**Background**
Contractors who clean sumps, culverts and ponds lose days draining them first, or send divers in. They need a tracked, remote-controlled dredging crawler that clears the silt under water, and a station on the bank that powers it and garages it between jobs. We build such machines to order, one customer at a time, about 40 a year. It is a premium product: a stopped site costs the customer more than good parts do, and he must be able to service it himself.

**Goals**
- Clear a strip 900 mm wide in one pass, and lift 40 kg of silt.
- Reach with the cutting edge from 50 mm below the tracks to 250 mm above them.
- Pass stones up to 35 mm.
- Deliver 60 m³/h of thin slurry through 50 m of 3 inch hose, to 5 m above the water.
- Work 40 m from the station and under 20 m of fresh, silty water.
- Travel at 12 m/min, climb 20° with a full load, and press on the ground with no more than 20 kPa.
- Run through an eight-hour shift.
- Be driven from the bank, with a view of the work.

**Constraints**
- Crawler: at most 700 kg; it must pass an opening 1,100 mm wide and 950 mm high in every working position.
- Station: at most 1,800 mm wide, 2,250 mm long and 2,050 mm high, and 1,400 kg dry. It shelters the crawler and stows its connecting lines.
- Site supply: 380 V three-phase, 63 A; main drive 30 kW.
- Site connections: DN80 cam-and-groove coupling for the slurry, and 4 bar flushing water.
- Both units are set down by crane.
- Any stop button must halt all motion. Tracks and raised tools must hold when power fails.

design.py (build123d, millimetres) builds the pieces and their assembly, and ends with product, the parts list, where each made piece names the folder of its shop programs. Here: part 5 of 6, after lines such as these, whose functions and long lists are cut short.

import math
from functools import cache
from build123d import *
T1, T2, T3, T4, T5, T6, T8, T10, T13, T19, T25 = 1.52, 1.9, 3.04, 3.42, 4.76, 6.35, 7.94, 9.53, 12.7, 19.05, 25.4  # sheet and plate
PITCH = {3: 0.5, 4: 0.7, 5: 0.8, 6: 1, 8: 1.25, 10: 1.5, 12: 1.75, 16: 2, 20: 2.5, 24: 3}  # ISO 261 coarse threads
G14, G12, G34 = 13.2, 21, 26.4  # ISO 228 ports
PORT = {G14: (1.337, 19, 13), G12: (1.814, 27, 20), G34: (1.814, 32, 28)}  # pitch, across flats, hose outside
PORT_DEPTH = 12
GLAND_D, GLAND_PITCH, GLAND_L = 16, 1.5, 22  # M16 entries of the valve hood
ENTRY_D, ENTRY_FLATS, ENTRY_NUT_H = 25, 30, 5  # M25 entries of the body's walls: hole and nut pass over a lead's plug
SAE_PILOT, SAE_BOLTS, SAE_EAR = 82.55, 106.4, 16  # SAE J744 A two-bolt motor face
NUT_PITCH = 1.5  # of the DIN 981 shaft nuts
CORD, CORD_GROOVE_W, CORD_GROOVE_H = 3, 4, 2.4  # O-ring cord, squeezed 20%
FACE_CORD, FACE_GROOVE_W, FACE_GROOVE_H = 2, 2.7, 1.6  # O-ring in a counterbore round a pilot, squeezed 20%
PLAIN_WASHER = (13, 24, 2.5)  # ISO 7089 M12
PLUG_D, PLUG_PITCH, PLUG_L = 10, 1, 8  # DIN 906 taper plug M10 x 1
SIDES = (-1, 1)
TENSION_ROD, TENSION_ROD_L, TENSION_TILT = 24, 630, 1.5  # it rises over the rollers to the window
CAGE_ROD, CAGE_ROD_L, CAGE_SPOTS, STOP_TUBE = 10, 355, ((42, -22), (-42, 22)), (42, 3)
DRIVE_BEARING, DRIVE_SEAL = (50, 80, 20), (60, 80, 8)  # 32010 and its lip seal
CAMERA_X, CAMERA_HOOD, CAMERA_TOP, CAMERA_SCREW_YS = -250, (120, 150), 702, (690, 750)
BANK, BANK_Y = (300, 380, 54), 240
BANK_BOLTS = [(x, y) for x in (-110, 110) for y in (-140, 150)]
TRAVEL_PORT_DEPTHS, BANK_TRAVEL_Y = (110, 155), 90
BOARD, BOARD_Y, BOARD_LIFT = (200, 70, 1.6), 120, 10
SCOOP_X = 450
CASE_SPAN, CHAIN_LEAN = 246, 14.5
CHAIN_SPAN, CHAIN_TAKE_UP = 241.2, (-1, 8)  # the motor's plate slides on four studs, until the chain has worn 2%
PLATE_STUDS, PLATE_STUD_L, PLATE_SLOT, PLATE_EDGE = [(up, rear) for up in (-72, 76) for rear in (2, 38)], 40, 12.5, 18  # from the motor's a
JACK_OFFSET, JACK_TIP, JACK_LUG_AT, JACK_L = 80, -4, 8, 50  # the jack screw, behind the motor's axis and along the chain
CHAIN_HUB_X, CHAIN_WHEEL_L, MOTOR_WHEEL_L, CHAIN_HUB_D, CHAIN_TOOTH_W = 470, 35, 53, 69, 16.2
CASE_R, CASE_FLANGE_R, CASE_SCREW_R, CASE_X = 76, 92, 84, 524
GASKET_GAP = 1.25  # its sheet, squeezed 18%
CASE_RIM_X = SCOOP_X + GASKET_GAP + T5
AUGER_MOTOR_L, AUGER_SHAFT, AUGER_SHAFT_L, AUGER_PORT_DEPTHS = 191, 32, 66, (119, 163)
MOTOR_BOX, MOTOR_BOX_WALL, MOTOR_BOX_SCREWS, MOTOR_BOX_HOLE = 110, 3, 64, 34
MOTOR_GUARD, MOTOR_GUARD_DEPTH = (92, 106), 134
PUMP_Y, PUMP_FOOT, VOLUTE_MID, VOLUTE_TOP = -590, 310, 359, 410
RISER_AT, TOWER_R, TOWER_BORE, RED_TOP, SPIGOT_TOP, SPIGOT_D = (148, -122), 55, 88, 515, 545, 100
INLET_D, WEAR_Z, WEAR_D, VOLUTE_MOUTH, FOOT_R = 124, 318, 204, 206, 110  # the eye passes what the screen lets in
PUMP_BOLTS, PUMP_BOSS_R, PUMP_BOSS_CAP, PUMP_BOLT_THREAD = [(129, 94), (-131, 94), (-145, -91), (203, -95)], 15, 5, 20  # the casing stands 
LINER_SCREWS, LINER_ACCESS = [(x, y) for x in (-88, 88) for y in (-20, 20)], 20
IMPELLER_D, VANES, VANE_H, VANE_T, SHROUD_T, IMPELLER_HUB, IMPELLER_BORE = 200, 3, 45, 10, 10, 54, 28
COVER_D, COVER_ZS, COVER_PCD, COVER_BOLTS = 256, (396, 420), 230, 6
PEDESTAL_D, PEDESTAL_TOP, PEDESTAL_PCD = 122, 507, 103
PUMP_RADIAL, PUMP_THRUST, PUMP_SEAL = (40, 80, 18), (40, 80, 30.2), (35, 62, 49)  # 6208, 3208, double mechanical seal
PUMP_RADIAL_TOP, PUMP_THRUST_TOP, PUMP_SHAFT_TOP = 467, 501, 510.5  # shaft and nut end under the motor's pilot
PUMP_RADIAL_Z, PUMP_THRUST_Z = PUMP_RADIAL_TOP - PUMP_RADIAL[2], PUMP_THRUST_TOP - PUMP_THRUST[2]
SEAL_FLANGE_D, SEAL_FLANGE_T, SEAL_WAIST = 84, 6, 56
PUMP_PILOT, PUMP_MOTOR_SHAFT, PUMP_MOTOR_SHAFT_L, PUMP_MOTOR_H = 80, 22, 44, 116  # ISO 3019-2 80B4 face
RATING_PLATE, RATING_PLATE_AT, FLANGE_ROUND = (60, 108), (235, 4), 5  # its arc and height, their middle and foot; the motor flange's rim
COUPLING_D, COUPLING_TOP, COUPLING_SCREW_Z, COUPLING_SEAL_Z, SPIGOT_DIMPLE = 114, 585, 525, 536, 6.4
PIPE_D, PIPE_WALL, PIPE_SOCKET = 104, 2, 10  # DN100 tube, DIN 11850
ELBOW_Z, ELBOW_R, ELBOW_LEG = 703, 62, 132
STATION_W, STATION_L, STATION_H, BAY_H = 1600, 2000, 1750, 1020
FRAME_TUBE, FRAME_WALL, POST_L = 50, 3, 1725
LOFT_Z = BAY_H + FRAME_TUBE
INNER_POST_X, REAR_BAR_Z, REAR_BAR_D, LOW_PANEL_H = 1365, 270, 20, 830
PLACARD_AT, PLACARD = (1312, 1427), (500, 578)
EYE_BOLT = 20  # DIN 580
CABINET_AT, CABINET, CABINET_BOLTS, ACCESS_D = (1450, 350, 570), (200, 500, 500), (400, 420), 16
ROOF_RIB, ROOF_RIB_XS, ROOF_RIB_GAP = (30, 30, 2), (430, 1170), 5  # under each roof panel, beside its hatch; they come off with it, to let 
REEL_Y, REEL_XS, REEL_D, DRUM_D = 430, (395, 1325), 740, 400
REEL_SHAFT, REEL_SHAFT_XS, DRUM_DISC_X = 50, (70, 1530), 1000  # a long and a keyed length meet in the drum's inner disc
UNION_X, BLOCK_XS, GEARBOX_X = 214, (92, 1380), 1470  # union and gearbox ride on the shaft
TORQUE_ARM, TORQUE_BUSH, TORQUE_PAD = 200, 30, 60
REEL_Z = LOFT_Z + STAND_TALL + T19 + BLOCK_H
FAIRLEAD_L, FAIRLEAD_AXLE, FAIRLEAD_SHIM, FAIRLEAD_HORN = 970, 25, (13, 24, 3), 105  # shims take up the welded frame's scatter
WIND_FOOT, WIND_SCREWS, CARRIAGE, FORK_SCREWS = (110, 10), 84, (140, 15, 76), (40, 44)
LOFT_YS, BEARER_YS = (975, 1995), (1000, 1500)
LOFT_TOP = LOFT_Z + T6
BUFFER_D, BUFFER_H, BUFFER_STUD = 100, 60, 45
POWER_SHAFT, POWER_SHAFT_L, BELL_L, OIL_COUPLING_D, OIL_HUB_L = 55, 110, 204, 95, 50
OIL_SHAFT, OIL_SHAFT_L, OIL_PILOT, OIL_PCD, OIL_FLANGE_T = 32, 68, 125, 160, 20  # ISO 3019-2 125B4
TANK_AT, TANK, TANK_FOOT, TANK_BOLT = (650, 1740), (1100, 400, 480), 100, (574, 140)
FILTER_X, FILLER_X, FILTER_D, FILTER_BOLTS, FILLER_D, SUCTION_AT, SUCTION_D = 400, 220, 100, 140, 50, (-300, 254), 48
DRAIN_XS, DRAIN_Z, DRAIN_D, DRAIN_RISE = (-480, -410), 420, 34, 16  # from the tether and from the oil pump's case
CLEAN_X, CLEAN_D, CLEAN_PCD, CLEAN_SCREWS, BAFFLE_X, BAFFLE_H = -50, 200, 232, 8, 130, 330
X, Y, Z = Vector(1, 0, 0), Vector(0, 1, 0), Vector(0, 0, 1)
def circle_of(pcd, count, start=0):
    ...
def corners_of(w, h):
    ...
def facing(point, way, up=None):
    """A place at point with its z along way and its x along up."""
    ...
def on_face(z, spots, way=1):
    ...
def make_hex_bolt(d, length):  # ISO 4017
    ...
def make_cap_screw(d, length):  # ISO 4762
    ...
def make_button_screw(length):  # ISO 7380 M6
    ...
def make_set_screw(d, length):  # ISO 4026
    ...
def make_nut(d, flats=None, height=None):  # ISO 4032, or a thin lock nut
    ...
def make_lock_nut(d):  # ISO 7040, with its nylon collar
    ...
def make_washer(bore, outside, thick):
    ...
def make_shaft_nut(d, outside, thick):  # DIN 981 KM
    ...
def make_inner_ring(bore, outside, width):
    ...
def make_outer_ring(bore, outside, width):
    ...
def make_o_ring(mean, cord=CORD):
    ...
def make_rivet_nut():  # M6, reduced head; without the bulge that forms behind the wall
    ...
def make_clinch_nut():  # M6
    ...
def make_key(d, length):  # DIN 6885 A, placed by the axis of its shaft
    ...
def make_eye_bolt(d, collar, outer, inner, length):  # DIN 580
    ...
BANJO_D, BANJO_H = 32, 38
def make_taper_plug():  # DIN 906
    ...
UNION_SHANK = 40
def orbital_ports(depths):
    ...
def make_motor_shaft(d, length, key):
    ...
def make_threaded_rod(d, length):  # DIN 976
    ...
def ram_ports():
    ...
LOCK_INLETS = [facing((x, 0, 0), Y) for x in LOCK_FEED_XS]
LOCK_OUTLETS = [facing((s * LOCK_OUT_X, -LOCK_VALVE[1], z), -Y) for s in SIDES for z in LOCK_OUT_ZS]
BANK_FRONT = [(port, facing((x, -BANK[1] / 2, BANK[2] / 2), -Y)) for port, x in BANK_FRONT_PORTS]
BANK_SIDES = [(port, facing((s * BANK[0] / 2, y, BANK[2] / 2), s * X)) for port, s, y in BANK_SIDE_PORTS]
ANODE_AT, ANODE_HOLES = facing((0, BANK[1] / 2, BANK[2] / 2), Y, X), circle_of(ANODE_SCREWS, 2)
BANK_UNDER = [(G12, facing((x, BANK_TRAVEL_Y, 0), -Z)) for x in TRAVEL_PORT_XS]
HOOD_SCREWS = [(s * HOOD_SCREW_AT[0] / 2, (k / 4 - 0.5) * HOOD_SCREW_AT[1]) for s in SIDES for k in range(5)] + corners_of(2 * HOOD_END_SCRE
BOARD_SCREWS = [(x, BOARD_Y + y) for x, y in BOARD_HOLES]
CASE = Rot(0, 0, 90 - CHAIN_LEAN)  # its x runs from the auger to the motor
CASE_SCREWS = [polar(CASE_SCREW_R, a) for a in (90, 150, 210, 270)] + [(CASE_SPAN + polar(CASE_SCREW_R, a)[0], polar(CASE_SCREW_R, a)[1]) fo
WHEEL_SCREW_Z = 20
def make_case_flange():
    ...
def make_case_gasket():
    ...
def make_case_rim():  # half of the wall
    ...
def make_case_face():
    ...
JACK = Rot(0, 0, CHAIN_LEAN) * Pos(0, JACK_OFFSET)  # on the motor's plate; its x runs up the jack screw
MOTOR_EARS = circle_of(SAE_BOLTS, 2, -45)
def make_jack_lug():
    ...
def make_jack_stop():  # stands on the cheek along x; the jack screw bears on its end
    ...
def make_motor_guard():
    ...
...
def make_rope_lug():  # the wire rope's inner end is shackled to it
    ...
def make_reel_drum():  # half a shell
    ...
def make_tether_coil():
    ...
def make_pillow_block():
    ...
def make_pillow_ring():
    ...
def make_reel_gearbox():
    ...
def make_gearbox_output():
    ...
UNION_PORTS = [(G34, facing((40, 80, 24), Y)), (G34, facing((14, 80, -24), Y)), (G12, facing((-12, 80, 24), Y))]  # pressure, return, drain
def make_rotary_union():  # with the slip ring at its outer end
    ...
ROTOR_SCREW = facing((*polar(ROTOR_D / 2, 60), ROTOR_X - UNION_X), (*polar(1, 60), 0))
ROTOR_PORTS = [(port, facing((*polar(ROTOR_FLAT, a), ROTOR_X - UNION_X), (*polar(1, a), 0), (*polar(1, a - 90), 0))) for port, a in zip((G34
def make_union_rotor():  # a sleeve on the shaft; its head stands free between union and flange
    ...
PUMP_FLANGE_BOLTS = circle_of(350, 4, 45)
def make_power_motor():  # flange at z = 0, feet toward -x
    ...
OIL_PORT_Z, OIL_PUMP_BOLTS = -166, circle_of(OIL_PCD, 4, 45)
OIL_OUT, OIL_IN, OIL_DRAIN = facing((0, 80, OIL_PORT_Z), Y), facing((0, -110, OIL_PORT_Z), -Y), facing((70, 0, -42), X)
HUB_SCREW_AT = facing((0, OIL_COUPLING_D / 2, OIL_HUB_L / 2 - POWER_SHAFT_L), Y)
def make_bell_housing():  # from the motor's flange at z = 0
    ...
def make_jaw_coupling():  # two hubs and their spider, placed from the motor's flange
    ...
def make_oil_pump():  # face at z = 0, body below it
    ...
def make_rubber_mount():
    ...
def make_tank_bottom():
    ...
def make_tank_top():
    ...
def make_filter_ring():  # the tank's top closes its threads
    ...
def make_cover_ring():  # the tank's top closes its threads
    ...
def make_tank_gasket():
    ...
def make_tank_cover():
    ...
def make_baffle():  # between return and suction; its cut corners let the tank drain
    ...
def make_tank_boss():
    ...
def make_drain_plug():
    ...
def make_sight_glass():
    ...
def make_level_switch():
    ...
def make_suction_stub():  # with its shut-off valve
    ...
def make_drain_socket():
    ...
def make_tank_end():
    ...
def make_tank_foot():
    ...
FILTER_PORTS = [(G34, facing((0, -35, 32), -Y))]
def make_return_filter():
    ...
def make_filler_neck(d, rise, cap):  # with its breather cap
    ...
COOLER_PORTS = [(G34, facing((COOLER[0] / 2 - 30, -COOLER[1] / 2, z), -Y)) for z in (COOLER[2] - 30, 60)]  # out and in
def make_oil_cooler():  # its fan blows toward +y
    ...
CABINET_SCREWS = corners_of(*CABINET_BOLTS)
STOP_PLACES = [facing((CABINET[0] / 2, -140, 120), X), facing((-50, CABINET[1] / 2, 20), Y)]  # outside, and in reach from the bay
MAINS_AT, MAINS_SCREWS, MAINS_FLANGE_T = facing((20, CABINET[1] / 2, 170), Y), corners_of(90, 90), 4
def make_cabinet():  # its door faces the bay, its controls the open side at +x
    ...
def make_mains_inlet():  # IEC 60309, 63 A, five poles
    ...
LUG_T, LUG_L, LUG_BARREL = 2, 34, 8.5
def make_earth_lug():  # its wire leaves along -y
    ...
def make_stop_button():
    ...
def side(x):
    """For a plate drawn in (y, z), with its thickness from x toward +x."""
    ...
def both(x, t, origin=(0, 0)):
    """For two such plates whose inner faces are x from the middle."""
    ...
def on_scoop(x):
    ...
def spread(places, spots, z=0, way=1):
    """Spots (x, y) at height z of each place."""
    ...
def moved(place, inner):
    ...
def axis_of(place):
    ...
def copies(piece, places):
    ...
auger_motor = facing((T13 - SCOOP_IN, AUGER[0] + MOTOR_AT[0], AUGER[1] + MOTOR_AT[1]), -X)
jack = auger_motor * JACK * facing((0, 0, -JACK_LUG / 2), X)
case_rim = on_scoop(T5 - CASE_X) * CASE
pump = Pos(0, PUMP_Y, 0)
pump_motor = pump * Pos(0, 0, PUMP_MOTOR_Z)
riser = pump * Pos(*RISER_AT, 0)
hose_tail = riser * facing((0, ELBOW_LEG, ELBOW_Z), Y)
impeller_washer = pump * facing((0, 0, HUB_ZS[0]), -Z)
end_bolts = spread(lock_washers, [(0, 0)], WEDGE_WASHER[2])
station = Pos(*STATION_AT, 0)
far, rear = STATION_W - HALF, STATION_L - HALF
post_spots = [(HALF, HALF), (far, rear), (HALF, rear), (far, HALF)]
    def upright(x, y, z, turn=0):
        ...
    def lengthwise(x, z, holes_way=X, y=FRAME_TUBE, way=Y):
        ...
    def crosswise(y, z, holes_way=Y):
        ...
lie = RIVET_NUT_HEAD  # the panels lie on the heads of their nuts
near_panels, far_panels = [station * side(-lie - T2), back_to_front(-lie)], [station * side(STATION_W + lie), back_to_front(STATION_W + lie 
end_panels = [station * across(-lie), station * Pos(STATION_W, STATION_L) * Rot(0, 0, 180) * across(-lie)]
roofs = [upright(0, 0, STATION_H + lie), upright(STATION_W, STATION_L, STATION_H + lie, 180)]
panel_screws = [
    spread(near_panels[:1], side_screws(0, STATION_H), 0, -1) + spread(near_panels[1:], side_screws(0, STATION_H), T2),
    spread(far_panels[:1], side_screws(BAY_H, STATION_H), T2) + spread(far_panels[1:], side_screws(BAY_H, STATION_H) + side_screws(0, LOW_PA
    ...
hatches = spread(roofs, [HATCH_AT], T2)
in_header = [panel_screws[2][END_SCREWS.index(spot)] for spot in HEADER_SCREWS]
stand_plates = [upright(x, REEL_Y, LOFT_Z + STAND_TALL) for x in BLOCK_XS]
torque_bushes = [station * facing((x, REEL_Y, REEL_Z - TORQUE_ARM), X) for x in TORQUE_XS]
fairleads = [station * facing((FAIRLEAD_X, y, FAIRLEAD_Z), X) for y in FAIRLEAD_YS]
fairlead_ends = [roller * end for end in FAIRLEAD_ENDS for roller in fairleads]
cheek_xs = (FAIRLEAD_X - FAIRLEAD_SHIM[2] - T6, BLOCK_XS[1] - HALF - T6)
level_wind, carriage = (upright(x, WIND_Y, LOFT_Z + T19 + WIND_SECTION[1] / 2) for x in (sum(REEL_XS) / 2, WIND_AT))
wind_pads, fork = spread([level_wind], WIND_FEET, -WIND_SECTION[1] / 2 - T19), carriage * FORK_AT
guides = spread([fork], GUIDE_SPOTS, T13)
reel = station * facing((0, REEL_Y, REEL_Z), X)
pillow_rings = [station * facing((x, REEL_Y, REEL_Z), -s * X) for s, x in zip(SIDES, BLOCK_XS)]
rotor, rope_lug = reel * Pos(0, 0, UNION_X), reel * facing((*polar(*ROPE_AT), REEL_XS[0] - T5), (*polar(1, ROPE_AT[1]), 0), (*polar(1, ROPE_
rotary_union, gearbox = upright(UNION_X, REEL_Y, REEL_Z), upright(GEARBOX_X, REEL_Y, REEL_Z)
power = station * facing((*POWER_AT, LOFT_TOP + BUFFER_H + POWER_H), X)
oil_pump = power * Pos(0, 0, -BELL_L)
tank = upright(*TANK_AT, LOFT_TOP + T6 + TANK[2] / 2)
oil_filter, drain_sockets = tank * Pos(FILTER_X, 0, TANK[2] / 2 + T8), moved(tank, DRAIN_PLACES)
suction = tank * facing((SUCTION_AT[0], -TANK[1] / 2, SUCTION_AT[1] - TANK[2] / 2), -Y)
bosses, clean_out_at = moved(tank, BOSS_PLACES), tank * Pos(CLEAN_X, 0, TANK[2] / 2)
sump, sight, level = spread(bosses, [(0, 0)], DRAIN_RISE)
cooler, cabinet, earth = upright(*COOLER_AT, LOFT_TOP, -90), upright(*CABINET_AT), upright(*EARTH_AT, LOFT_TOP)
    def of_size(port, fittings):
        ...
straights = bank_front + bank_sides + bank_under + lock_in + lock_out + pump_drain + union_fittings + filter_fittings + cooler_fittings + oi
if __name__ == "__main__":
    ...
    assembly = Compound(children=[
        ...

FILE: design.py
        *copies(make_hex_bolt(12, 30), spread([auger_motor], MOTOR_EARS, -SAE_EAR - PLAIN_WASHER[2], -1)),  # Auger motor bolt
        *copies(make_threaded_rod(12, PLATE_STUD_L), spread([auger_motor], PLATE_STUDS, T13 + T6)),  # Plate stud
        *copies(make_washer(*PLAIN_WASHER), spread([auger_motor], PLATE_STUDS, 0, -1) + spread([auger_motor], MOTOR_EARS, -SAE_EAR, -1)),  # Auger motor washer
        *copies(make_lock_nut(12), spread([auger_motor], PLATE_STUDS, -PLAIN_WASHER[2], -1)),  # Auger motor nut
        auger_motor * JACK * facing((JACK_TIP, -T13 / 2, T13), Y, X) * make_jack_stop(),  # Jack stop-1
        jack * Pos(0, 0, JACK_LUG_AT) * make_jack_lug(),  # Jack lug-1
        jack * Pos(0, 0, JACK_LUG_AT + T19) * Rot(0, 0, 30) * make_nut(10),  # Jack nut-1
        jack * Pos(0, 0, JACK_TIP + JACK_L) * make_hex_bolt(10, JACK_L),  # Jack screw-1
        auger_motor * make_motor_box(),  # Motor box-1
        auger_motor * facing((0, -MOTOR_BOX / 2, -MOTOR_GUARD_DEPTH), -Y, X) * make_motor_guard(),  # Motor guard-1
        auger_motor * Pos(0, 0, -AUGER_MOTOR_L - T6) * make_motor_box_end(),  # Motor box end-1
        *copies(make_hex_bolt(8, 20), spread([auger_motor], corners_of(MOTOR_BOX_SCREWS, MOTOR_BOX_SCREWS), -AUGER_MOTOR_L - T6, -1)),  # Motor box bolt
        on_scoop(-SCOOP_X - (GASKET_GAP + T1) / 2) * CASE * make_case_gasket(),  # Case gasket-1
        on_scoop(-CASE_RIM_X) * CASE * make_case_flange(),  # Case flange-1
        *copies(make_case_rim(), [case_rim, case_rim * Pos(CASE_SPAN, 0) * Rot(0, 0, 180)]),  # Case rim
        on_scoop(-CASE_X) * CASE * make_case_face(),  # Case face-1
        *copies(make_button_screw(12), spread([on_scoop(-CASE_RIM_X) * CASE], CASE_SCREWS, 0, -1)),  # Case screw
        # pump
        pump * make_volute(),  # Volute-1
        pump * Pos(0, 0, WEAR_Z) * make_wear_plate(),  # Wear plate-1
        *copies(make_cap_screw(8, 16), spread([pump], LINER_SCREWS, PUMP_FOOT, -1)),  # Liner screw
        *copies(make_cap_screw(10, 25), spread([pump], PUMP_BOLTS, PUMP_FOOT - T8, -1)),  # Pump screw
        pump * make_impeller(),  # Impeller-1
        impeller_washer * make_impeller_washer(),  # Impeller washer-1
        end_bolts[-1] * make_hex_bolt(10, 25),  # Impeller bolt-1
        pump * Pos(0, 0, PUMP_KEY[0]) * make_key(IMPELLER_BORE, PUMP_KEY[1]),  # Impeller key-1
        pump * make_pump_shaft(),  # Pump shaft-1
        pump * make_seal_cartridge(),  # Seal cartridge-1
        pump * make_seal_sleeve(),  # Seal sleeve-1
        pump * Pos(0, 0, PUMP_RADIAL_Z) * make_inner_ring(*PUMP_RADIAL),  # Radial bearing inner-1
        pump * Pos(0, 0, PUMP_RADIAL_Z) * make_outer_ring(*PUMP_RADIAL),  # Radial bearing outer-1
        pump * Pos(0, 0, PUMP_THRUST_Z) * make_inner_ring(*PUMP_THRUST),  # Thrust bearing inner-1
        pump * Pos(0, 0, PUMP_THRUST_Z) * make_outer_ring(*PUMP_THRUST),  # Thrust bearing outer-1
        pump * Pos(0, 0, PUMP_THRUST_TOP) * make_shaft_nut(PUMP_THRUST[0], 58, 9),  # Pump nut-1
        pump * make_pump_cover(),  # Pump cover-1
        pump * Pos(0, 0, sum(COVER_GROOVE[1:]) / 2) * make_o_ring(VOLUTE_MOUTH - CORD_GROOVE_H),  # Cover O-ring-1
        *copies(make_hex_bolt(8, 20), spread([pump], circle_of(COVER_PCD, COVER_BOLTS), COVER_ZS[1])),  # Cover bolt
        pump * make_pedestal(),  # Pedestal-1
        pump * Pos(0, 0, COVER_ZS[1] + FACE_GROOVE_H / 2) * make_o_ring(SEAL_FLANGE_D + FACE_GROOVE_W, FACE_CORD),  # Pedestal O-ring-1
        pump_motor * Pos(0, 0, -FACE_GROOVE_H / 2) * make_o_ring(PUMP_PILOT + FACE_GROOVE_W, FACE_CORD),  # Flange O-ring-1
        *copies(make_taper_plug(), [on_scoop(-CASE_X) * CASE * facing((CHAIN_SPAN, 0, 0), -Z), *moved(pump, OIL_PLUGS)]),  # Filler plug
        *copies(make_flange_post(), spread([pump], POST_SPOTS, COVER_ZS[1])),  # Flange post
        pump * Pos(0, 0, PEDESTAL_TOP) * make_motor_flange(),  # Motor flange-1
        *copies(make_hex_bolt(8, 110), spread([pump], POST_SPOTS, PEDESTAL_TOP + T13)),  # Post bolt
        pump_motor * make_pump_motor(),  # Pump motor-1
        pump_motor * facing((0, 0, 0), -Z) * make_motor_shaft(PUMP_MOTOR_SHAFT, PUMP_MOTOR_SHAFT_L, 32),  # Pump motor shaft-1
        *copies(make_cap_screw(8, 120), spread([pump_motor], PEDESTAL_SCREWS, 12)),  # Pump motor screw
        pump_motor * make_motor_sleeve(),  # Motor sleeve-1
        pump_motor * Location((0, 0, RATING_PLATE_AT[1]), (0, 0, RATING_PLATE_AT[0] - RATING_PLATE[0] / 2)) * make_rating_plate(),  # Rating plate-1
        pump_motor * Pos(0, 0, PUMP_MOTOR_H) * make_motor_cap(),  # Motor cap-1
        *copies(make_cap_screw(6, 16), spread([pump_motor], CAP_SCREWS, PUMP_MOTOR_H + T5)),  # Motor cap screw
        riser * make_riser_coupling(),  # Riser coupling-1
        riser * Pos(0, 0, COUPLING_SEAL_Z) * make_o_ring(SPIGOT_D + CORD_GROOVE_H),  # Riser O-ring-1
        *copies(make_cap_screw(6, 10), [riser * Pos(0, 0, COUPLING_SCREW_Z) * way * Pos(0, 0, COUPLING_D / 2) for way in COUPLING_SCREWS]),  # Riser screw
        riser * Pos(0, 0, COUPLING_TOP - PIPE_SOCKET) * make_riser_pipe(),  # Riser pipe-1
        riser * Pos(0, 0, ELBOW_Z - ELBOW_R) * make_elbow(),  # Elbow-1
        hose_tail * make_hose_tail(),  # Hose tail-1
        # station frame and panels
        *copies(make_corner_post(), [upright(*post_spots[0], 0, 180), upright(*post_spots[1], 0)]),  # Corner post
        *copies(make_mirrored_post(), [upright(*post_spots[2], 0, 90), upright(*post_spots[3], 0, -90)]),  # Mirrored post
        *copies(make_side_rail(), [lengthwise(x, z, s * X) for z in RAIL_ZS[:2] for s, x in zip(SIDES, (HALF, far))]),  # Side rail
        *copies(make_roof_rail(), [lengthwise(HALF, RAIL_ZS[2], -X), lengthwise(far, RAIL_ZS[2], X, STATION_L - FRAME_TUBE, -Y)]),  # Roof rail
        *copies(make_cross_rail(), [crosswise(y, RAIL_ZS[1], s * Y) for s, y in zip(SIDES, (HALF, rear))]),  # Cross rail
        *copies(make_eaves_rail(), [station * facing((STATION_W - FRAME_TUBE, HALF, RAIL_ZS[2]), -X, -Y), crosswise(rear, RAIL_ZS[2])]),  # Eaves rail
        crosswise(PANEL_L, RAIL_ZS[2], Z) * make_roof_bearer(),  # Roof bearer-1
        upright(STATION_W / 2, PANEL_L, STATION_H) * make_roof_seal(),  # Roof seal-1
        *copies(make_cross_bearer(), [crosswise(HALF, HALF), *[crosswise(y, RAIL_ZS[1]) for y in BEARER_YS]]),  # Cross bearer
        *copies(make_lower_post(), [upright(HALF, PANEL_L, FRAME_TUBE, 180), upright(far, PANEL_L, FRAME_TUBE)]),  # Lower post
        *copies(make_upper_post(), [upright(HALF, PANEL_L, LOFT_Z, 180), upright(far, PANEL_L, LOFT_Z)]),  # Upper post
        upright(INNER_POST_X, HALF, FRAME_TUBE) * make_bay_post(),  # Bay post-1
        *copies(make_short_rail(), [*[lengthwise(x, RAIL_ZS[1]) for x in BLOCK_XS], lengthwise(far, LOW_PANEL_H - HALF, y=PANEL_L + HALF), lengthwise(cheek_xs[0] - HALF, RAIL_ZS[1])]),  # Short rail
        *copies(make_cabinet_rail(), [lengthwise(far, CABINET_AT[2] + s * CABINET_BOLTS[1] / 2) for s in SIDES]),  # Cabinet rail
        crosswise(rear, REAR_BAR_Z) * make_rear_bar(),  # Rear bar-1
        *copies(make_post_cap(), spread([station], post_spots, POST_L)),  # Post cap
        *copies(make_eye_bolt(EYE_BOLT, 40, 72, 40, 30), spread([station], post_spots, POST_L + T25)),  # Lifting eye
        near_panels[0] * make_slit_panel(),  # Slit panel-1
        near_panels[1] * make_tall_panel(),  # Tall panel-1
        *copies(make_upper_panel(), far_panels),  # Upper panel
        far_panels[1] * make_low_panel(),  # Low panel-1
        *copies(make_vent_panel(), end_panels),  # Vent panel
        end_panels[0] * Pos(*PLACARD_AT, T2) * make_placard(),  # Placard-1
        end_panels[0] * Pos(0, 0, T2) * make_header_plate(),  # Header plate-1
        *copies(make_roof_panel(), roofs),  # Roof panel
        *copies(make_roof_rib(), [roof * facing((x, FRAME_TUBE + ROOF_RIB_GAP, -ROOF_RIB[0] / 2), Y) for roof in roofs for x in ROOF_RIB_XS]),  # Roof rib
        *copies(make_hatch(), hatches),  # Hatch
        *copies(make_clinch_nut(), spread(hatches, HATCH_SCREWS, -T2, -1)),  # Hatch nut
        *copies(make_button_screw(12), spread(hatches, HATCH_SCREWS, T2)),  # Hatch screw
        *copies(make_rivet_nut(), spread(sum(panel_screws, []), [(0, 0)], -T2 - lie)),  # Panel nut
        *copies(make_button_screw(20), [screw * Pos(0, 0, T3 * (screw in in_header)) for screw in sum(panel_screws, [])]),  # Panel screw
        # reel
        *copies(make_tall_stand(), [upright(x, REEL_Y, LOFT_Z) for x in BLOCK_XS]),  # Tall stand
        *copies(make_torque_pad(), spread(torque_bushes, [(0, 0)], -TORQUE_BUSH / 2, -1)),  # Torque pad
        *copies(make_hex_bolt(16, 45), spread(torque_bushes, [(0, 0)], TORQUE_BUSH / 2)),  # Torque bolt
        *copies(make_stand_plate(), stand_plates),  # Stand plate
        *copies(make_hex_bolt(16, 40), spread(stand_plates, STAND_BOLTS, T19 + 21)),  # Stand bolt
        *copies(make_fairlead(), fairleads),  # Fairlead
        *copies(make_fairlead_axle(), fairleads),  # Fairlead axle
        *copies(make_washer(*FAIRLEAD_SHIM), fairlead_ends),  # Fairlead shim
        *copies(make_cap_screw(12, 30), spread(fairlead_ends, [(0, 0)], FAIRLEAD_SHIM[2] + T6)),  # Fairlead bolt
        *copies(make_fairlead_cheek(), [station * side(x) for x in cheek_xs]),  # Fairlead cheek
        *copies(make_level_wind_pad(), wind_pads),  # Level wind pad
        level_wind * make_level_wind(),  # Level wind-1
        carriage * make_wind_carriage(),  # Level wind carriage-1
        *copies(make_cap_screw(8, 25), spread(wind_pads, WIND_HOLES, T19 + WIND_FOOT[1])),  # Level wind screw
        fork * make_fork_plate(),  # Fork plate-1
        *copies(make_button_screw(25), spread([fork], corners_of(*FORK_SCREWS), T13)),  # Fork screw
        *copies(make_guide_roller(), guides),  # Guide roller
        *copies(make_guide_stud(), guides),  # Guide roller stud
        reel * make_reel_shaft(),  # Reel shaft-1
        reel * make_reel_drive_end(),  # Reel drive end-1
        reel * Pos(0, 0, DRUM_DISC_X - T13 / 2) * make_drum_disc(),  # Drum disc-1
        reel * Pos(0, 0, REEL_XS[0] - T5) * make_slotted_flange(),  # Slotted flange-1
        rope_lug * make_rope_lug(),  # Rope lug-1
        reel * Pos(0, 0, REEL_XS[1]) * make_reel_flange(),  # Reel flange-1
        *copies(make_reel_drum(), [reel * Location((0, 0, REEL_XS[0]), (0, 0, turn)) for turn in (0, 180)]),  # Reel drum
        reel * Pos(0, 0, REEL_XS[0]) * make_tether_coil(),  # Tether coil-1
        *copies(make_pillow_block(), [upright(x, REEL_Y, REEL_Z) for x in BLOCK_XS]),  # Pillow block
        *copies(make_pillow_ring(), pillow_rings),  # Pillow block ring
        *copies(make_set_screw(8, 8), [*[p * facing((REEL_SHAFT / 2 + 8, 0, 26), X) for p in pillow_rings], rotor * ROTOR_SCREW * Pos(0, 0, 8 - (ROTOR_D - REEL_SHAFT) / 2)]),  # Reel set screw
        reel * Pos(0, 0, REEL_KEY[0]) * make_key(REEL_SHAFT, REEL_KEY[1]),  # Reel key-1
        gearbox * make_reel_gearbox(),  # Reel gearmotor-1
        reel * Pos(0, 0, GEARBOX_X) * make_gearbox_output(),  # Reel gearmotor output-1
        rotary_union * make_rotary_union(),  # Rotary union-1
        rotor * make_union_rotor(),  # Rotary union rotor-1
        # power unit
        upright(0, 0, LOFT_Z) * make_loft_deck(),  # Loft deck-1
        *copies(make_rubber_mount(), spread([station], POWER_BOLTS, LOFT_TOP)),  # Motor mount
        *copies(make_lock_nut(16), spread([station], POWER_BOLTS, LOFT_Z, -1) + spread([station], POWER_BOLTS, LOFT_TOP + BUFFER_H + 24)),  # Mount nut
        power * make_power_motor(),  # Power motor-1
        power * facing((0, 0, 0), -Z) * make_motor_shaft(POWER_SHAFT, POWER_SHAFT_L, 90),  # Power motor shaft-1
        power * make_jaw_coupling(),  # Jaw coupling-1
        power * HUB_SCREW_AT * Pos(0, 0, 16 - (OIL_COUPLING_D - POWER_SHAFT) / 2) * make_set_screw(8, 16),  # Coupling set screw-1
        power * make_bell_housing(),  # Bell housing-1
        *copies(make_hex_bolt(16, 35), spread([power], PUMP_FLANGE_BOLTS, -18, -1)),  # Bell housing bolt
        oil_pump * make_oil_pump(),  # Oil pump-1
        oil_pump * make_motor_shaft(OIL_SHAFT, OIL_SHAFT_L, 45),  # Oil pump shaft-1
        *copies(make_hex_bolt(12, 40), spread([oil_pump], OIL_PUMP_BOLTS, -OIL_FLANGE_T, -1)),  # Oil pump bolt
        tank * make_tank_bottom(),  # Tank bottom-1
        tank * Rot(180, 0, 0) * make_tank_top(),  # Tank top-1
        *copies(make_tank_end(), moved(tank, both(TANK[0] / 2 - T3, T3))),  # Tank end
        *copies(make_tank_foot(), [upright(TANK_AT[0] + s * TANK[0] / 2, TANK_AT[1], LOFT_TOP, 90 - 90 * s) for s in SIDES]),  # Tank foot
        tank * side(BAFFLE_X) * make_baffle(),  # Baffle-1
        suction * make_suction_stub(),  # Suction stub-1
        tank * Pos(FILLER_X, 0, TANK[2] / 2) * make_filler_neck(FILLER_D, 60, 80),  # Filler neck-1
        *copies(make_drain_socket(), drain_sockets),  # Drain socket
        *copies(make_tank_boss(), bosses),  # Tank boss
        sump * make_drain_plug(),  # Drain plug-1
        sight * make_sight_glass(),  # Sight glass-1
        level * make_level_switch(),  # Level switch-1
        clean_out_at * make_cover_ring(),  # Cover ring-1
        clean_out_at * Pos(0, 0, T8 + (GASKET_GAP - T1) / 2) * make_tank_gasket(),  # Tank gasket-1
        clean_out_at * Pos(0, 0, T8 + GASKET_GAP) * make_tank_cover(),  # Tank cover-1
        *copies(make_button_screw(12), spread([clean_out_at], circle_of(CLEAN_PCD, CLEAN_SCREWS), T8 + GASKET_GAP + T5)),  # Tank cover screw
        oil_filter * Pos(0, 0, -T8) * make_filter_ring(),  # Filter ring-1
        oil_filter * make_return_filter(),  # Return filter-1
        *copies(make_button_screw(12), spread([oil_filter], circle_of(FILTER_BOLTS, 4, 45), 6)),  # Filter screw
        cooler * make_oil_cooler(),  # Oil cooler-1
        *copies(make_hex_bolt(10, 25), spread([station], TANK_BOLTS, LOFT_TOP + T6) + spread([station], COOLER_SCREWS, LOFT_TOP + 6)),  # Foot bolt
        *copies(make_lock_nut(10), spread([station], TANK_BOLTS + COOLER_SCREWS, LOFT_Z, -1)),  # Foot nut
        earth * make_earth_lug(),  # Earth lug-1
        earth * Pos(0, 0, LUG_T) * make_hex_bolt(8, 20),  # Earth bolt-1
        earth * facing((0, 0, -T6), -Z) * make_lock_nut(8),  # Earth nut-1
        cabinet * make_cabinet(),  # Control cabinet-1
        *copies(make_stop_button(), moved(cabinet, STOP_PLACES)),  # Stop button
        cabinet * MAINS_AT * make_mains_inlet(),  # Mains inlet-1
        *copies(make_button_screw(12), spread([cabinet * MAINS_AT], MAINS_SCREWS, MAINS_FLANGE_T)),  # Inlet screw
        *copies(make_cap_screw(8, 16), [cabinet * facing((CABINET[0] / 2 + FRAME_WALL, y, z), X) for y, z in CABINET_SCREWS]),  # Cabinet screw
    ])

    # ================================================================ pieces
    def n(name, *numbers):
        return [f"{name}-{k}" for k in numbers or (1,)]

    def each(name, count, group=0):
        """The copies of a piece, or its group-th run of count copies."""
        return n(name, *range(group * count + 1, (group + 1) * count + 1))

    def ones(*names):
        return [f"{name}-1" for name in names]

    def twos(*names):
        return [copy for name in names for copy in each(name, 2)]

    def made(material, finish, *names):
        return {name: {"folder": name.lower().replace(" ", "_"), "material": material, "finish": finish} for name in names}

    def standard(*rows):
        return {name: {"bought": size, "finish": "stainless steel"} for size, *names in rows for name in names}

    def bought(what, material, finish, grams, *threads):
        return {"bought": what, "material": material, "finish": finish, "grams": grams, **({"threads": sum(threads, [])} if threads else {})}

    def thread(d, depth, places, male=False, pitch=None):
        """Threads that run in against each place's z."""
        pitch = pitch or PITCH.get(d) or PORT[d][0]
        return [{"male": male, "d": d, "pitch": pitch, "from": list(p.position), "to": list(p.position - axis_of(p) * depth)} for p in places]

    def ports(fittings):
        return sum((thread(port, PORT_DEPTH + 1, [place]) for port, place in fittings), [])

    def fitting(kind, port, length=PORT_DEPTH):
        size = {G14: "G1/4", G12: "G1/2", G34: "G3/4"}[port]
        return bought(f"{kind} {size} with swivel hose end, 250 bar", "stainless steel 316", "stainless steel", round(0.011 * port**3 + 0.05 * port * length + 30), thread(port, length, [Pos()], True))

    def lock_nut(size, d, height, pitch=None):
        return bought(f"lock nut {size}", "stainless steel 316", "stainless steel", round(d * height / 12), thread(d, height, [Pos(0, 0, height)], pitch=pitch))

    def unit(what, *parts):
        return {name: bought(what, *rest) for name, *rest in parts}

    def bearing(name, what, inner, outer):
        return unit(what, (f"{name} inner", "bearing steel 100Cr6", "bright steel", inner), (f"{name} outer", "bearing steel 100Cr6", "bright steel", outer))

    STEEL, STAINLESS, BRUSHED = "structural steel S355", "stainless steel 304", "stainless steel"
    RED, NAVY, DARK = "#c8141c paint", "#0e1c3c paint", "#2b2d30 paint"
    pieces = {
        **made(STEEL, DARK, "Cross tube", "Girder", "Chassis tie", "Pivot ear", "Inner cheek", "Outer cheek", "Spring wall", "Spring seat", "Spring stop", "Frame roof", "Yoke arm", "Yoke head", "Idler hub", "Idler disc", "Drive housing"),
        **made("steel C45", DARK, "Roller"),
        **made("wear steel 450 HB", DARK, "Sprocket"),
        **made("wear steel 450 HB", "steel", "Wear plate"),
        **made("alloy steel 42CrMo4", "steel", "Drive shaft"),
        **made("stainless steel 420", BRUSHED, "Pump shaft", "Pin", "Drive stub", "Idle stub", "Seal collar"),
        **made(STEEL, RED, "Hub", "Hub cap", "Pump cover", "Pedestal"),
        **made("ductile iron", RED, "Volute"),
        **made("alloy steel 42CrMo4", RED, "Impeller"),
        **made("spring steel", DARK, "Recoil spring"),
        **made("phosphor bronze", "bronze", "Arm bush"),
        **made("rubber NBR", "black rubber", "Case gasket", "Tank gasket"),
        **made("FR4", "green", "Driver board"),
        **made("aluminium 5052-H32", "#e4e9ec paint", "Placard"),
        **made(STAINLESS, BRUSHED, "Right side plate", "Left side plate", "Tail plate", "Edge strip", "Roller axle", "Idler axle", "Tension nut", "End washer", "Impeller washer"),
        **made(STAINLESS, BRUSHED, "Deck", "Front wall", "Rear wall", "Anchor post", "Right shoulder", "Left shoulder", "Brow", "Rear rim", "Wing", "Cylinder lug", "Lifting lug", "Lid", "Lid handle"),
        **made(STAINLESS, BRUSHED, "Tail lug", "Tether saddle", "Saddle cheek", "Screen bar", "Seal guard", "Jack lug", "Jack stop"),
        **made(STAINLESS, BRUSHED, "Hose rail", "Rail bracket", "Feed pipe", "Clamp plate", "Camera cheek", "Camera roof", "Outlet bracket", "Outlet gusset", "Outlet coupling", "Hood flange", "Hood", "Hood end"),
        **made(STAINLESS, BRUSHED, "Lift arm", "Rod lug", "Scoop shell", "Scoop lip", "Floor rib", "Drive cheek", "Far cheek", "Top bar", "Pump deck", "Duct side", "Duct floor", "Jet bar", "Jet clamp"),
        **made(STAINLESS, BRUSHED, "Auger tube", "Right flight", "Left flight", "Auger bush", "Bearing housing", "Motor plate", "Motor box", "Motor guard", "Motor box end", "Case flange", "Case rim", "Case face"),
        **made(STAINLESS, BRUSHED, "Flange post", "Motor flange", "Motor sleeve", "Rating plate", "Motor cap", "Riser coupling", "Riser pipe", "Hose tail"),
        **made("mild steel S235", NAVY, "Corner post", "Mirrored post", "Side rail", "Roof rail", "Cross rail", "Cross bearer", "Lower post", "Upper post", "Bay post", "Short rail", "Cabinet rail", "Rear bar", "Post cap"),
        **made("mild steel S235", NAVY, "Tall stand", "Torque pad", "Stand plate", "Fairlead cheek", "Level wind pad", "Fork plate", "Loft deck", "Eaves rail", "Roof bearer", "Roof rib"),
        **made("steel DC01", NAVY, "Slit panel", "Tall panel", "Upper panel", "Low panel", "Vent panel", "Header plate", "Roof panel", "Hatch"),
        **made("mild steel S235", DARK, "Reel shaft", "Reel drive end", "Drum disc", "Reel flange", "Slotted flange", "Rope lug", "Reel drum"),
        **made("mild steel S235", DARK, "Tank bottom", "Tank top", "Tank end", "Tank foot", "Filter ring", "Cover ring", "Tank cover"),
        **made("mild steel S235", "steel", "Baffle"),

        **standard(  # screws without a lock nut or lock washer go in with threadlocker, which also seals those in open holes
            ("ISO4017 M6x25", "Flange bolt"), ("ISO4017 M8x12", "Wing bolt"), ("ISO4017 M8x20", "Motor box bolt", "Cover bolt", "Earth bolt"), ("ISO4017 M8x110", "Post bolt"),
            ("ISO4017 M10x16", "Deck bolt"), ("ISO4017 M10x20", "End bolt", "Bank bolt"), ("ISO4017 M10x25", "Axle bolt", "Impeller bolt", "Foot bolt"),
            ("ISO4017 M12x40", "Oil pump bolt"), ("ISO4017 M12x30", "Auger motor bolt"), ("ISO4017 M12x90", "Cross bolt"), ("ISO4017 M16x35", "Bell housing bolt"), ("ISO4017 M16x40", "Stand bolt"), ("ISO4017 M16x45", "Torque bolt"),
            ("ISO4762 M3x6", "Board screw"), ("ISO4762 M5x12", "Hub cap screw"), ("ISO4762 M6x10", "Riser screw"), ("ISO4762 M6x16", "Motor cap screw"),
            ("ISO4762 M6x25", "Hood screw", "Jet clamp screw"), ("ISO4762 M6x40", "Pipe clamp screw"), ("ISO4762 M8x16", "Cabinet screw", "Liner screw", "Anode screw"),
            ("ISO4762 M8x30", "Outlet screw"), ("ISO4762 M8x65", "Lock valve screw"), ("ISO4762 M8x120", "Pump motor screw"), ("ISO4762 M10x25", "Housing screw", "Pump screw"), ("ISO4762 M10x40", "Hub screw"),
            ("ISO4762 M12x35", "Travel motor screw"), ("ISO7380 M6x12", "Lid screw", "Case screw", "Camera screw", "Inclinometer screw", "Filter screw", "Inlet screw", "Hatch screw", "Tank cover screw"), ("ISO7380 M6x20", "Panel screw"),
            ("ISO4026 M6x10", "Jet set screw"), ("ISO4026 M6x16", "Guard set screw"), ("ISO4026 M8x8", "Reel set screw"), ("ISO4026 M8x16", "Chain wheel set screw", "Coupling set screw"),
            ("ISO7040 M8", "Outlet nut", "Lock valve nut", "Earth nut"), ("ISO7040 M10", "Foot nut", "Cage nut"), ("ISO7040 M12", "Cross nut", "Auger motor nut"), ("ISO7040 M16", "Mount nut"),
            ("ISO7089 M12", "Auger motor washer"), ("CLINCH M6", "Lid nut", "Hatch nut"), (f"ROD M{TENSION_ROD}x{TENSION_ROD_L}", "Tension rod"), (f"ROD M{CAGE_ROD}x{CAGE_ROD_L}", "Cage rod"),
            (f"ROD M12x{PLATE_STUD_L}", "Plate stud"), (f"ISO4017 M10x{JACK_L}", "Jack screw"), ("ISO4032 M10", "Jack nut"), ("ISO4762 M12x30", "Fairlead bolt"), ("ISO4762 M8x25", "Level wind screw"), ("ISO7380 M6x25", "Fork screw"),
        ),
        "Track": bought("rubber track 180 x 72 x 39, steel cords and forged cores", "rubber NR", "#34322d rubber", 22600),
        **bearing("Wheel bearing", "BEARING 6204", 36, 70),
        **bearing("Auger bearing", "spherical roller bearing 22208, 40 x 80 x 23", 180, 350),
        **bearing("Radial bearing", "deep groove ball bearing 6208-2RS, sealed and greased for life, 40 x 80 x 18", 130, 240),
        **bearing("Thrust bearing", "double-row angular-contact ball bearing 3208-2RS, sealed and greased for life, 40 x 80 x 30.2", 220, 380),
        **unit("taper roller bearing 32010, 50 x 80 x 20", ("Drive bearing cup", "bearing steel 100Cr6", "bright steel", 120), ("Drive bearing cone", "bearing steel 100Cr6", "bright steel", 250)),
        **unit("flanged double mechanical seal cartridge 35 x 62 x 49 for an oil bath, silicon carbide faces, with its own O-rings", ("Seal cartridge", "stainless steel 316", BRUSHED, 690), ("Seal sleeve", "stainless steel 316", BRUSHED, 280)),
        "Wheel seal": bought("rotary shaft seal 25 x 47 x 7, pressure type TCN with dirt lip, rated 5 bar, nbr", "rubber NBR", "black rubber", 19),
        "Drive seal": bought("rotary shaft seal 60 x 80 x 8, pressure type TCN with dirt lip, rated 5 bar, nbr", "rubber NBR", "black rubber", 38),
        "Auger seal": bought("rotary shaft seal 40 x 62 x 7, pressure type TCN with dirt lip, rated 5 bar, nbr", "rubber NBR", "black rubber", 27),
        "Dirt seal": bought("rotary shaft seal 40 x 68 x 7, pressure type TCN with dirt lip, rated 5 bar, nbr", "rubber NBR", "black rubber", 34),
        "End cap": bought("end cap seal 80 x 8, nbr on steel", "rubber NBR", "black rubber", 42),
        "Shaft cap": bought("end cap seal 40 x 7, nbr on steel", "rubber NBR", "black rubber", 12),
        "Circlip": bought("bore circlip DIN 472 80 x 2.5, groove 83.5 x 2.65", "spring steel", "blackened spring steel", 24),
        "Cover O-ring": bought("O-ring 200 x 3, nbr", "rubber NBR", "black rubber", 6),
        "Axle O-ring": bought("O-ring 17 x 1.5, nbr", "rubber NBR", "black rubber", 0.1),
        "Riser O-ring": bought("O-ring 99 x 3, nbr", "rubber NBR", "black rubber", 3),
        "Travel motor O-ring": bought("O-ring 83 x 2, nbr", "rubber NBR", "black rubber", 1),
        "Auger motor O-ring": bought("O-ring 83 x 2, nbr", "rubber NBR", "black rubber", 1),
        "Motor plate O-ring": bought("O-ring 67 x 3, nbr", "rubber NBR", "black rubber", 2),
        "Pedestal O-ring": bought("O-ring 84 x 2, nbr", "rubber NBR", "black rubber", 1),
        "Flange O-ring": bought("O-ring 80 x 2, nbr", "rubber NBR", "black rubber", 1),
        "Axle shim": bought("pack of shim washers 10.5 x 30, made up in steps of 0.25 to fill its gap, 1.5 as drawn", STAINLESS, BRUSHED, 7),
        "Idler shim": bought("pack of shim rings DIN 988 20 x 28, made up in steps of 0.1 to leave 0.2 of play, 0.8 as drawn", STAINLESS, BRUSHED, 2),
        "Lock washer": bought("wedge-lock washer pair DIN 25201 M10, 10.7 x 16.6 x 2", "stainless steel 316", BRUSHED, 2),
        "Grease nipple": bought("grease nipple DIN 71412 A, M6 x 1", "stainless steel 304", BRUSHED, 3, thread(6, 5.5, [Pos()], True)),
        "Panel nut": bought("blind rivet nut M6, reduced head, sheet 0.5-3, steel", "steel", "zinc steel", 3.4, thread(6, 6.5, [Pos(0, 0, -7.4)])),
        "Top bar nut": bought("blind rivet nut M6, reduced head, sheet 0.5-3, stainless", STAINLESS, BRUSHED, 3.4, thread(6, 6.5, [Pos(0, 0, -7.4)])),
        "Hood seal": bought("O-ring 370 x 3, nbr", "rubber NBR", "black rubber", 10),
        "Roof seal": bought("self-adhesive sealing tape 12 x 0.75, epdm", "rubber EPDM", "black rubber", 16),
        "Drive nut": bought("slotted shaft nut KM10, M50 x 1.5, self-locking", "steel", "steel", 140, thread(DRIVE_BEARING[0], 11, [Pos(0, 0, 11)], pitch=NUT_PITCH)),
        "Pump nut": bought("slotted shaft nut KM8, M40 x 1.5, self-locking", "steel", "steel", 85, thread(PUMP_THRUST[0], 9, [Pos(0, 0, 9)], pitch=NUT_PITCH)),
        "Stub key": bought("parallel key DIN6885 A 10 x 8 x 32", "steel C45", "steel", 19),
        "Impeller key": bought("parallel key DIN6885 A 8 x 7 x 28", "steel C45", "steel", 12),
        "Reel key": bought("parallel key DIN6885 A 14 x 9 x 80", "steel C45", "steel", 76),
        **unit("orbital hydraulic motor 315 cm3, SAE A flange, 32 mm keyed shaft, 160 bar", ("Travel motor", "cast iron", DARK, 8000, ports((G12, p) for p in orbital_ports(TRAVEL_PORT_DEPTHS))), ("Travel motor shaft", "steel", "steel", 900)),
        **unit(
            "orbital hydraulic motor 200 cm3 with cross-port relief valves, SAE A flange, 32 mm keyed shaft, four M8 in its end cover, 160 bar",
            ("Auger motor", "cast iron", DARK, 8000, ports((G12, p) for p in orbital_ports(AUGER_PORT_DEPTHS)), thread(8, 16, on_face(-AUGER_MOTOR_L, corners_of(MOTOR_BOX_SCREWS, MOTOR_BOX_SCREWS), -1))),
            ("Auger motor shaft", "steel", "steel", 900),
        ),
        **unit(
            "axial piston hydraulic motor 32 cm3 with anti-cavitation valve, ISO 3019-2 80B4 flange, two M6 in its end cover, 250 bar",
            ("Pump motor", "cast iron", DARK, 6200, ports([*[(G34, p) for p in PUMP_PORT_PLACES], (G14, PUMP_DRAIN_PLACE)]), thread(6, 14, on_face(PUMP_MOTOR_H, CAP_SCREWS))),
            ("Pump motor shaft", "steel", "steel", 400),
        ),
        **unit("welded hydraulic cylinder 40/25 x 120, ordered short: 241 closed, eyes for 25 mm pins, 180 bar", ("Cylinder barrel", "steel", DARK, 1800, ports((G14, p) for p in ram_ports())), ("Cylinder rod", "steel, hard chromed", "chrome", 1100)),
        "Chain": bought("roller chain 16B-1, simplex, 32 pitches", "steel", "steel", 2200),
        "Auger chain wheel": bought("sprocket 16B-1, 14 teeth, bore 35, two keyways 10", "steel C45", "steel", 1500),
        "Motor chain wheel": bought("sprocket 16B-1, 12 teeth, bore 32, keyway 10", "steel C45", "steel", 1550, thread(8, (CHAIN_HUB_D - AUGER_SHAFT) / 2, [facing((0, CHAIN_HUB_D / 2, WHEEL_SCREW_Z), Y)])),
        "Valve bank": bought(
            "five-section proportional valve bank with counterbalance valves, 24 V 20 W coils, 100 L/min, 250 bar; its manifold has an O-ring groove for the hood, and is hard-anodised 50 um and sealed after machining",
            "aluminium 6061-T6", "dark grey anodised aluminium", 27000, thread(8, 14, spread([ANODE_AT], ANODE_HOLES)),
            ports(BANK_FRONT + BANK_SIDES + BANK_UNDER), thread(10, 18, on_face(0, BANK_BOLTS, -1)), thread(6, 16, on_face(BANK[2], HOOD_SCREWS)), thread(3, 8, on_face(BANK[2], BOARD_SCREWS)),
        ),
        "Anode": bought("bolt-on magnesium anode 200 x 40 x 40 for fresh water, on a steel strap", "magnesium", "aluminium", 600),
        "Lock valve": bought("dual pilot-operated check valve block with relief valves, G1/4, 250 bar", "aluminium 6061-T6", "#b5a98c paint", 2100, ports((G14, p) for p in LOCK_INLETS + LOCK_OUTLETS)),
        **{f"{size} fitting": fitting("straight adaptor", port) for size, port in (("Small", G14), ("Medium", G12), ("Large", G34))},
        **{f"{size} elbow": fitting("adjustable elbow", port) for size, port in (("Small", G14), ("Medium", G12), ("Large", G34))},
        **{f"{size} union": fitting("bulkhead union", port, UNION_SHANK) for size, port in (("Small", G14), ("Medium", G12), ("Large", G34))},
        "Medium hose elbow": bought("90 degree swivel hose end G1/2, 250 bar", "stainless steel 316", BRUSHED, 160, thread(G12, PORT_DEPTH, [Pos()])),
        "Large hose elbow": bought("90 degree swivel hose end G3/4, 250 bar", "stainless steel 316", BRUSHED, 290, thread(G34, PORT_DEPTH, [Pos()])),
        "Small union nut": lock_nut("G1/4", G14, 6),
        "Banjo": bought("banjo hose end G1/2 with two sealing rings, 250 bar", "stainless steel 316", BRUSHED, 270),
        "Banjo bolt": bought("banjo bolt G1/2, 250 bar", "stainless steel 316", BRUSHED, 130, thread(G12, PORT_DEPTH + 6, [Pos(0, 0, 6 - BANJO_H)], True)),
        "Filler plug": bought("taper screw plug DIN906 M10x1, hexagon socket 5", "stainless steel 316", BRUSHED, 4, thread(PLUG_D, PLUG_L, [Pos()], True, PLUG_PITCH)),
        "Medium union nut": lock_nut("G1/2", G12, 7),
        "Large union nut": lock_nut("G3/4", G34, 8),
        "Gland nut": lock_nut("M16 x 1.5", GLAND_D, 4, GLAND_PITCH),
        "Wall nut": lock_nut("M25 x 1.5", ENTRY_D, ENTRY_NUT_H, GLAND_PITCH),
        **unit(
            "cable gland M25 x 1.5 for leads with plugs, bore 20, with a slit insert for 9 mm cable",
            ("Cable gland", "brass", "nickel", 70, thread(ENTRY_D, 12, [Pos()], True, GLAND_PITCH)), ("Gland insert", "rubber NBR", "black rubber", 4),
        ),
        "Tether connector": bought("underwater bulkhead connector with its plug and a plugged tail, 8 poles, 10 A, M25 x 1.5", "brass", "black rubber", 190, thread(ENTRY_D, 12, [Pos()], True, GLAND_PITCH)),
        "Hood socket": bought("wet-mate bulkhead connector with its plug, 8 poles, 10 A, M16 x 1.5, tail 0.5 m", "brass", "black rubber", 80, thread(GLAND_D, 12, [Pos()], True, GLAND_PITCH)),
        "Hood vent plug": bought("leak-test plug M16 x 1.5 with O-ring", "brass", "nickel", 40, thread(GLAND_D, 12, [Pos()], True, GLAND_PITCH)),
        "Board pillar": bought("hexagon standoff M3 x 10, male and female", "brass", "brass", 2, thread(3, 6, [Pos()], True), thread(3, 7, [Pos(0, 0, BOARD_LIFT)])),
        **unit("underwater LED lamp 24 V 10 W, IP68, M25 stud, lead with wet-mate plug", ("Lamp", "aluminium", "#77736a paint", 520, thread(ENTRY_D, 18, [Pos()], True, GLAND_PITCH)), ("Lamp lens", "glass", "clear", 45)),
        "Camera": bought("underwater camera 2 MP with LED ring, 24 V 6 W, IP68", "aluminium", "black paint", 650, thread(6, 11, on_face(0, circle_of(CAMERA_SCREW_YS[1] - CAMERA_SCREW_YS[0], 2, 90)))),
        "Front camera": bought("wide-angle underwater camera 2 MP, 24 V 3 W, IP68, M25 stud, lead with wet-mate plug", "aluminium", "black paint", 260, thread(ENTRY_D, 18, [Pos()], True, GLAND_PITCH)),
        "Inclinometer": bought("inclinometer 24 V, 0.5 to 4.5 V output, IP68", "aluminium", "black paint", 110),
        "Pipe clamp": bought("pipe clamp DIN 3015-1 group 3, for 25 mm pipe", "PP", "#5d8a55 plastic", 40),
        "Pipe ferrule": bought("press hose ferrule for 25 mm pipe, 19 mm hose", "stainless steel 316", BRUSHED, 150),
        "Pipe elbow": bought("press elbow for 25 mm pipe with 19 mm hose end", "brass", "brass", 380),
        "Jet bar cap": bought("press end cap for 25 mm pipe", "stainless steel 316", BRUSHED, 90),
        "Hose ferrule": bought("crimp ferrule for 3 inch discharge hose", "stainless steel 304", BRUSHED, 380),
        "Elbow": bought("short welding elbow DN100, 104 x 3, with beaded ends", STAINLESS, BRUSHED, 1450),
        "Anchor eye": bought("eye bolt DIN580 M16, 700 kg, stainless A2", STAINLESS, BRUSHED, 280, thread(16, 27, [Pos()], True)),
        "Lifting eye": bought("eye bolt DIN580 M20, 1200 kg, steel C15E", "forged steel C15E", NAVY, 450, thread(EYE_BOLT, 30, [Pos()], True)),
        **unit(
            "radio remote control transmitter with 7 inch screen, stop bar and battery, 500 m",
            ("Radio", "PA6-GF30", "#222b1f plastic", 2450), ("Radio stop bar", "PA6-GF30", "#d5433a plastic", 50),
        ),
        "Tether coil": bought("tether, 52 m, 58 across: two compact hoses DN19 and one DN12 to ISO 11237, a 6 mm wire rope and a cable for 24 V, RS-485 and two video pairs", "rubber NBR", "black rubber", 109000),
        **unit("cast-iron pillow block bearing UCP210 for a 50 mm shaft", ("Pillow block", "cast iron", "green paint", 2450), ("Pillow block ring", "bearing steel 100Cr6", "bright steel", 350, thread(8, 6.25, [facing((31.25, 0, 26), X)]))),
        **unit(
            "shaft-mounted helical-bevel gear motor 400 V 0.75 kW, 10 rpm, 400 N m, hollow shaft 50, with encoder, spring brake, slip clutch set to 600 N m and rubber-bushed torque arm",
            ("Reel gearmotor", "cast iron", "#3f6a9a paint", 44000), ("Reel gearmotor output", "steel", "steel", 3000),
        ),
        **unit("steel conveyor roller 133 x 4 on sealed bearings, axle 25 x 970 with M12 ends, 6 kN", ("Fairlead", "steel", "black paint", 13000), ("Fairlead axle", "steel", "zinc steel", 4200, thread(12, 28, FAIRLEAD_ENDS))),
        "Fairlead shim": bought("pack of shim washers 13 x 24, made up in steps of 0.5 to fill its gap, 3 as drawn", STAINLESS, BRUSHED, 8),
        **unit(
            "enclosed linear actuator with rail guide and 16 x 5 screw, stroke 880, 1000 N, 25 mm/s, with 24 V 60 W servo motor, its driver and absolute encoder, IP65",
            ("Level wind", "aluminium", "aluminium", 10500), ("Level wind carriage", "aluminium", "aluminium", 1200, thread(6, CARRIAGE[1] - 1, spread([FORK_AT], corners_of(*FORK_SCREWS)))),
        ),
        **unit("guide roller 40 x 100 on sealed bearings, M16 stud, 1.5 kN", ("Guide roller", "steel", "zinc steel", 420), ("Guide roller stud", "steel", "zinc steel", 390, thread(16, 12, [Pos()], True))),
        **unit(
            "three-passage rotary union 250 bar with 8-way slip ring, through bore 50, rubber-bushed torque arm",
            ("Rotary union", "steel", "zinc steel", 11000, ports(UNION_PORTS)), ("Rotary union rotor", "steel", "steel", 7000, ports(ROTOR_PORTS), thread(8, (ROTOR_D - REEL_SHAFT) / 2, [ROTOR_SCREW])),
        ),
        "Motor mount": bought("rubber buffer 100 x 60 with two M16 studs", "rubber NR", "black rubber", 950, thread(16, BUFFER_STUD, [Pos(), Pos(0, 0, BUFFER_H + BUFFER_STUD)], True)),
        **unit(
            "IEC induction motor 200L B35, 30 kW, 1470 rpm, 380 V 57 A",
            ("Power motor", "cast iron", "#3f6a9a paint", 241000, thread(16, 20, on_face(0, PUMP_FLANGE_BOLTS, -1))), ("Power motor shaft", "steel", "steel", 3400),
        ),
        **unit("variable piston oil pump 63 cm3, 90 L/min, 160 bar, with relief valve, ISO 3019-2 125B4 flange", ("Oil pump", "cast iron", DARK, 33000, ports([(G34, OIL_OUT), (G12, OIL_DRAIN)])), ("Oil pump shaft", "steel", "steel", 950)),
        "Bell housing": bought("bell housing 400 x 204 for IEC 200 and ISO 3019-2 125B4", "aluminium", "aluminium", 8500, thread(12, OIL_FLANGE_T, on_face(-BELL_L, OIL_PUMP_BOLTS, -1))),
        "Jaw coupling": bought("elastic jaw coupling size 42, 450 N m, keyed bores 55 and 32", "steel", "steel", 4800, thread(8, (OIL_COUPLING_D - POWER_SHAFT) / 2, [HUB_SCREW_AT])),
        "Suction stub": bought("weld-in suction stub DN40 with dip tube, strainer and shut-off valve", "mild steel S235", DARK, 1700),
        "Tank boss": bought("weld-in half coupling G1/2", "mild steel S235", DARK, 140, thread(G12, DRAIN_RISE + T3, [Pos(0, 0, DRAIN_RISE)])),
        "Drain plug": bought("magnetic plug G1/2 with sealing ring", "steel", "zinc steel", 75, thread(G12, PORT_DEPTH, [Pos()], True)),
        "Sight glass": bought("oil sight glass G1/2 with sealing ring", "brass", "brass", 50, thread(G12, PORT_DEPTH, [Pos()], True)),
        "Level switch": bought("float level switch with 70 C thermostat, G1/2, 24 V, NC", "brass", "brass", 190, thread(G12, PORT_DEPTH, [Pos()], True)),
        "Drain socket": bought("weld-in socket G1/2 with dip tube", "mild steel S235", DARK, 260, ports([(G12, Pos(0, 0, DRAIN_RISE))])),
        "Filler neck": bought("weld-in filler neck DN50 with breather cap", "mild steel S235", DARK, 500),
        "Return filter": bought("tank-top return filter 10 um, 160 L/min, with its flange gasket and clogging gauge", "aluminium", "aluminium", 3200, ports(FILTER_PORTS)),
        "Oil cooler": bought("air-blast oil cooler 15 kW at 40 K with fan 400 V 370 W", "aluminium", "black paint", 26000, ports(COOLER_PORTS)),
        "Control cabinet": bought(
            "control cabinet IP66, 380 V 63 A: isolator, earth-leakage breaker, soft starter, 0.75 kW vector inverter with braking resistor, contactors, safety relay, PLC, radio receiver, video transmitter, 24 V 10 A supply",
            "steel", "#c9cdc6 paint", 48000,
            thread(8, 16, [facing((CABINET[0] / 2, y, z), X) for y, z in CABINET_SCREWS]), thread(22, 28, STOP_PLACES, pitch=1),
            thread(6, 12, spread([MAINS_AT], MAINS_SCREWS)),
        ),
        "Earth lug": bought("ring terminal M8 for 16 mm2 earth wire, tinned copper", "copper", "tin", 12),
        "Mains inlet": bought("mains inlet IEC 60309, 3P+N+PE, 400 V 63 A, IP67", "PA6", "red plastic", 650),
        "Stop button": bought("emergency stop button 22 mm, 2 NC, 24 V", "PA6", "red plastic", 70, thread(22, 28, [Pos()], True, 1)),
    }

    # ================================================================ weldments, as steps of (copies, way in, what each is welded to)
    UP, DOWN, RIGHT, LEFT, FRONT, REAR = Z, -Z, -X, X, -Y, Y
    joins = []

    def put(names, way=None, travel=120, **more):
        names = [names] if isinstance(names, str) else names
        return {"put": names, **({"from": list(way), "travel": travel} if way else {}), **more}

    def put_by(names, *moves):
        return put(names, path=[list(move) for move in moves])

    def singly(names, *moves):
        return [put_by(name, *moves) for name in names]

    def join(kind, names, *onto):
        joins.extend([a, b, kind] for a in names for b in onto)

    def weld(names, way, travel, *onto):
        names = [names] if isinstance(names, str) else names
        join("weld", names, *onto)  # TIG on stainless, MAG on carbon steel
        return put(names, way, travel)

    def press(names, way, travel, *onto):
        joins.extend([a, b, "press"] for a, b in zip(names, onto))
        return put(names, way, travel)

    def group(name, *steps):
        return {"group": name, "steps": list(steps)}

    def straight(port, place):
        size = {G14: "Small", G12: "Medium", G34: "Large"}[port]
        return f"{size} fitting-{[p is place for p in of_size(port, straights)].index(True) + 1}"

    def fit(fittings, travel=20):
        """Each straight fitting goes into its port."""
        steps = {}
        for port, place in fittings:
            steps.setdefault(tuple(round(v, 4) for v in axis_of(place)), []).append(straight(port, place))
        return [put(names, way, travel) for way, names in steps.items()]

    def wheel_steps(k, shell, axle, outward):
        """Axle, bearings, seals and collars of the k-th wheel; each seal is packed with waterproof grease before its collar goes on."""
        steps = [put(axle, outward, 140)]
        for end, way in zip((2 * k + 1, 2 * k + 2), (-outward, outward)):
            steps += [
                press([f"Wheel bearing inner-{end}", f"Wheel bearing outer-{end}"], way, 55, axle, shell),
                put(f"Axle O-ring-{end}", way, 35),
                press([f"Wheel seal-{end}"], way, 40, shell),
                press([f"Seal collar-{end}"], way, 40, axle),
            ]
        return steps

    def end_bolted(k, way):
        return [put(f"End washer-{k}", way, 8), put(f"Lock washer-{k}", way, 5), put(f"End bolt-{k}", way, 22)]

    def wheel_body(k, *shell):
        return [*shell, *each("Wheel bearing outer", 2, k), *each("Wheel seal", 2, k)]

    order, chassis_steps, running_gear, bodies, joints, couples = [], [], [], {}, [], []

    def hinge(name, on, at, axis, **more):
        joints.append({"name": name, "type": "hinge", "on": on, "moves": name, "at": list(at), "axis": list(axis), **more})
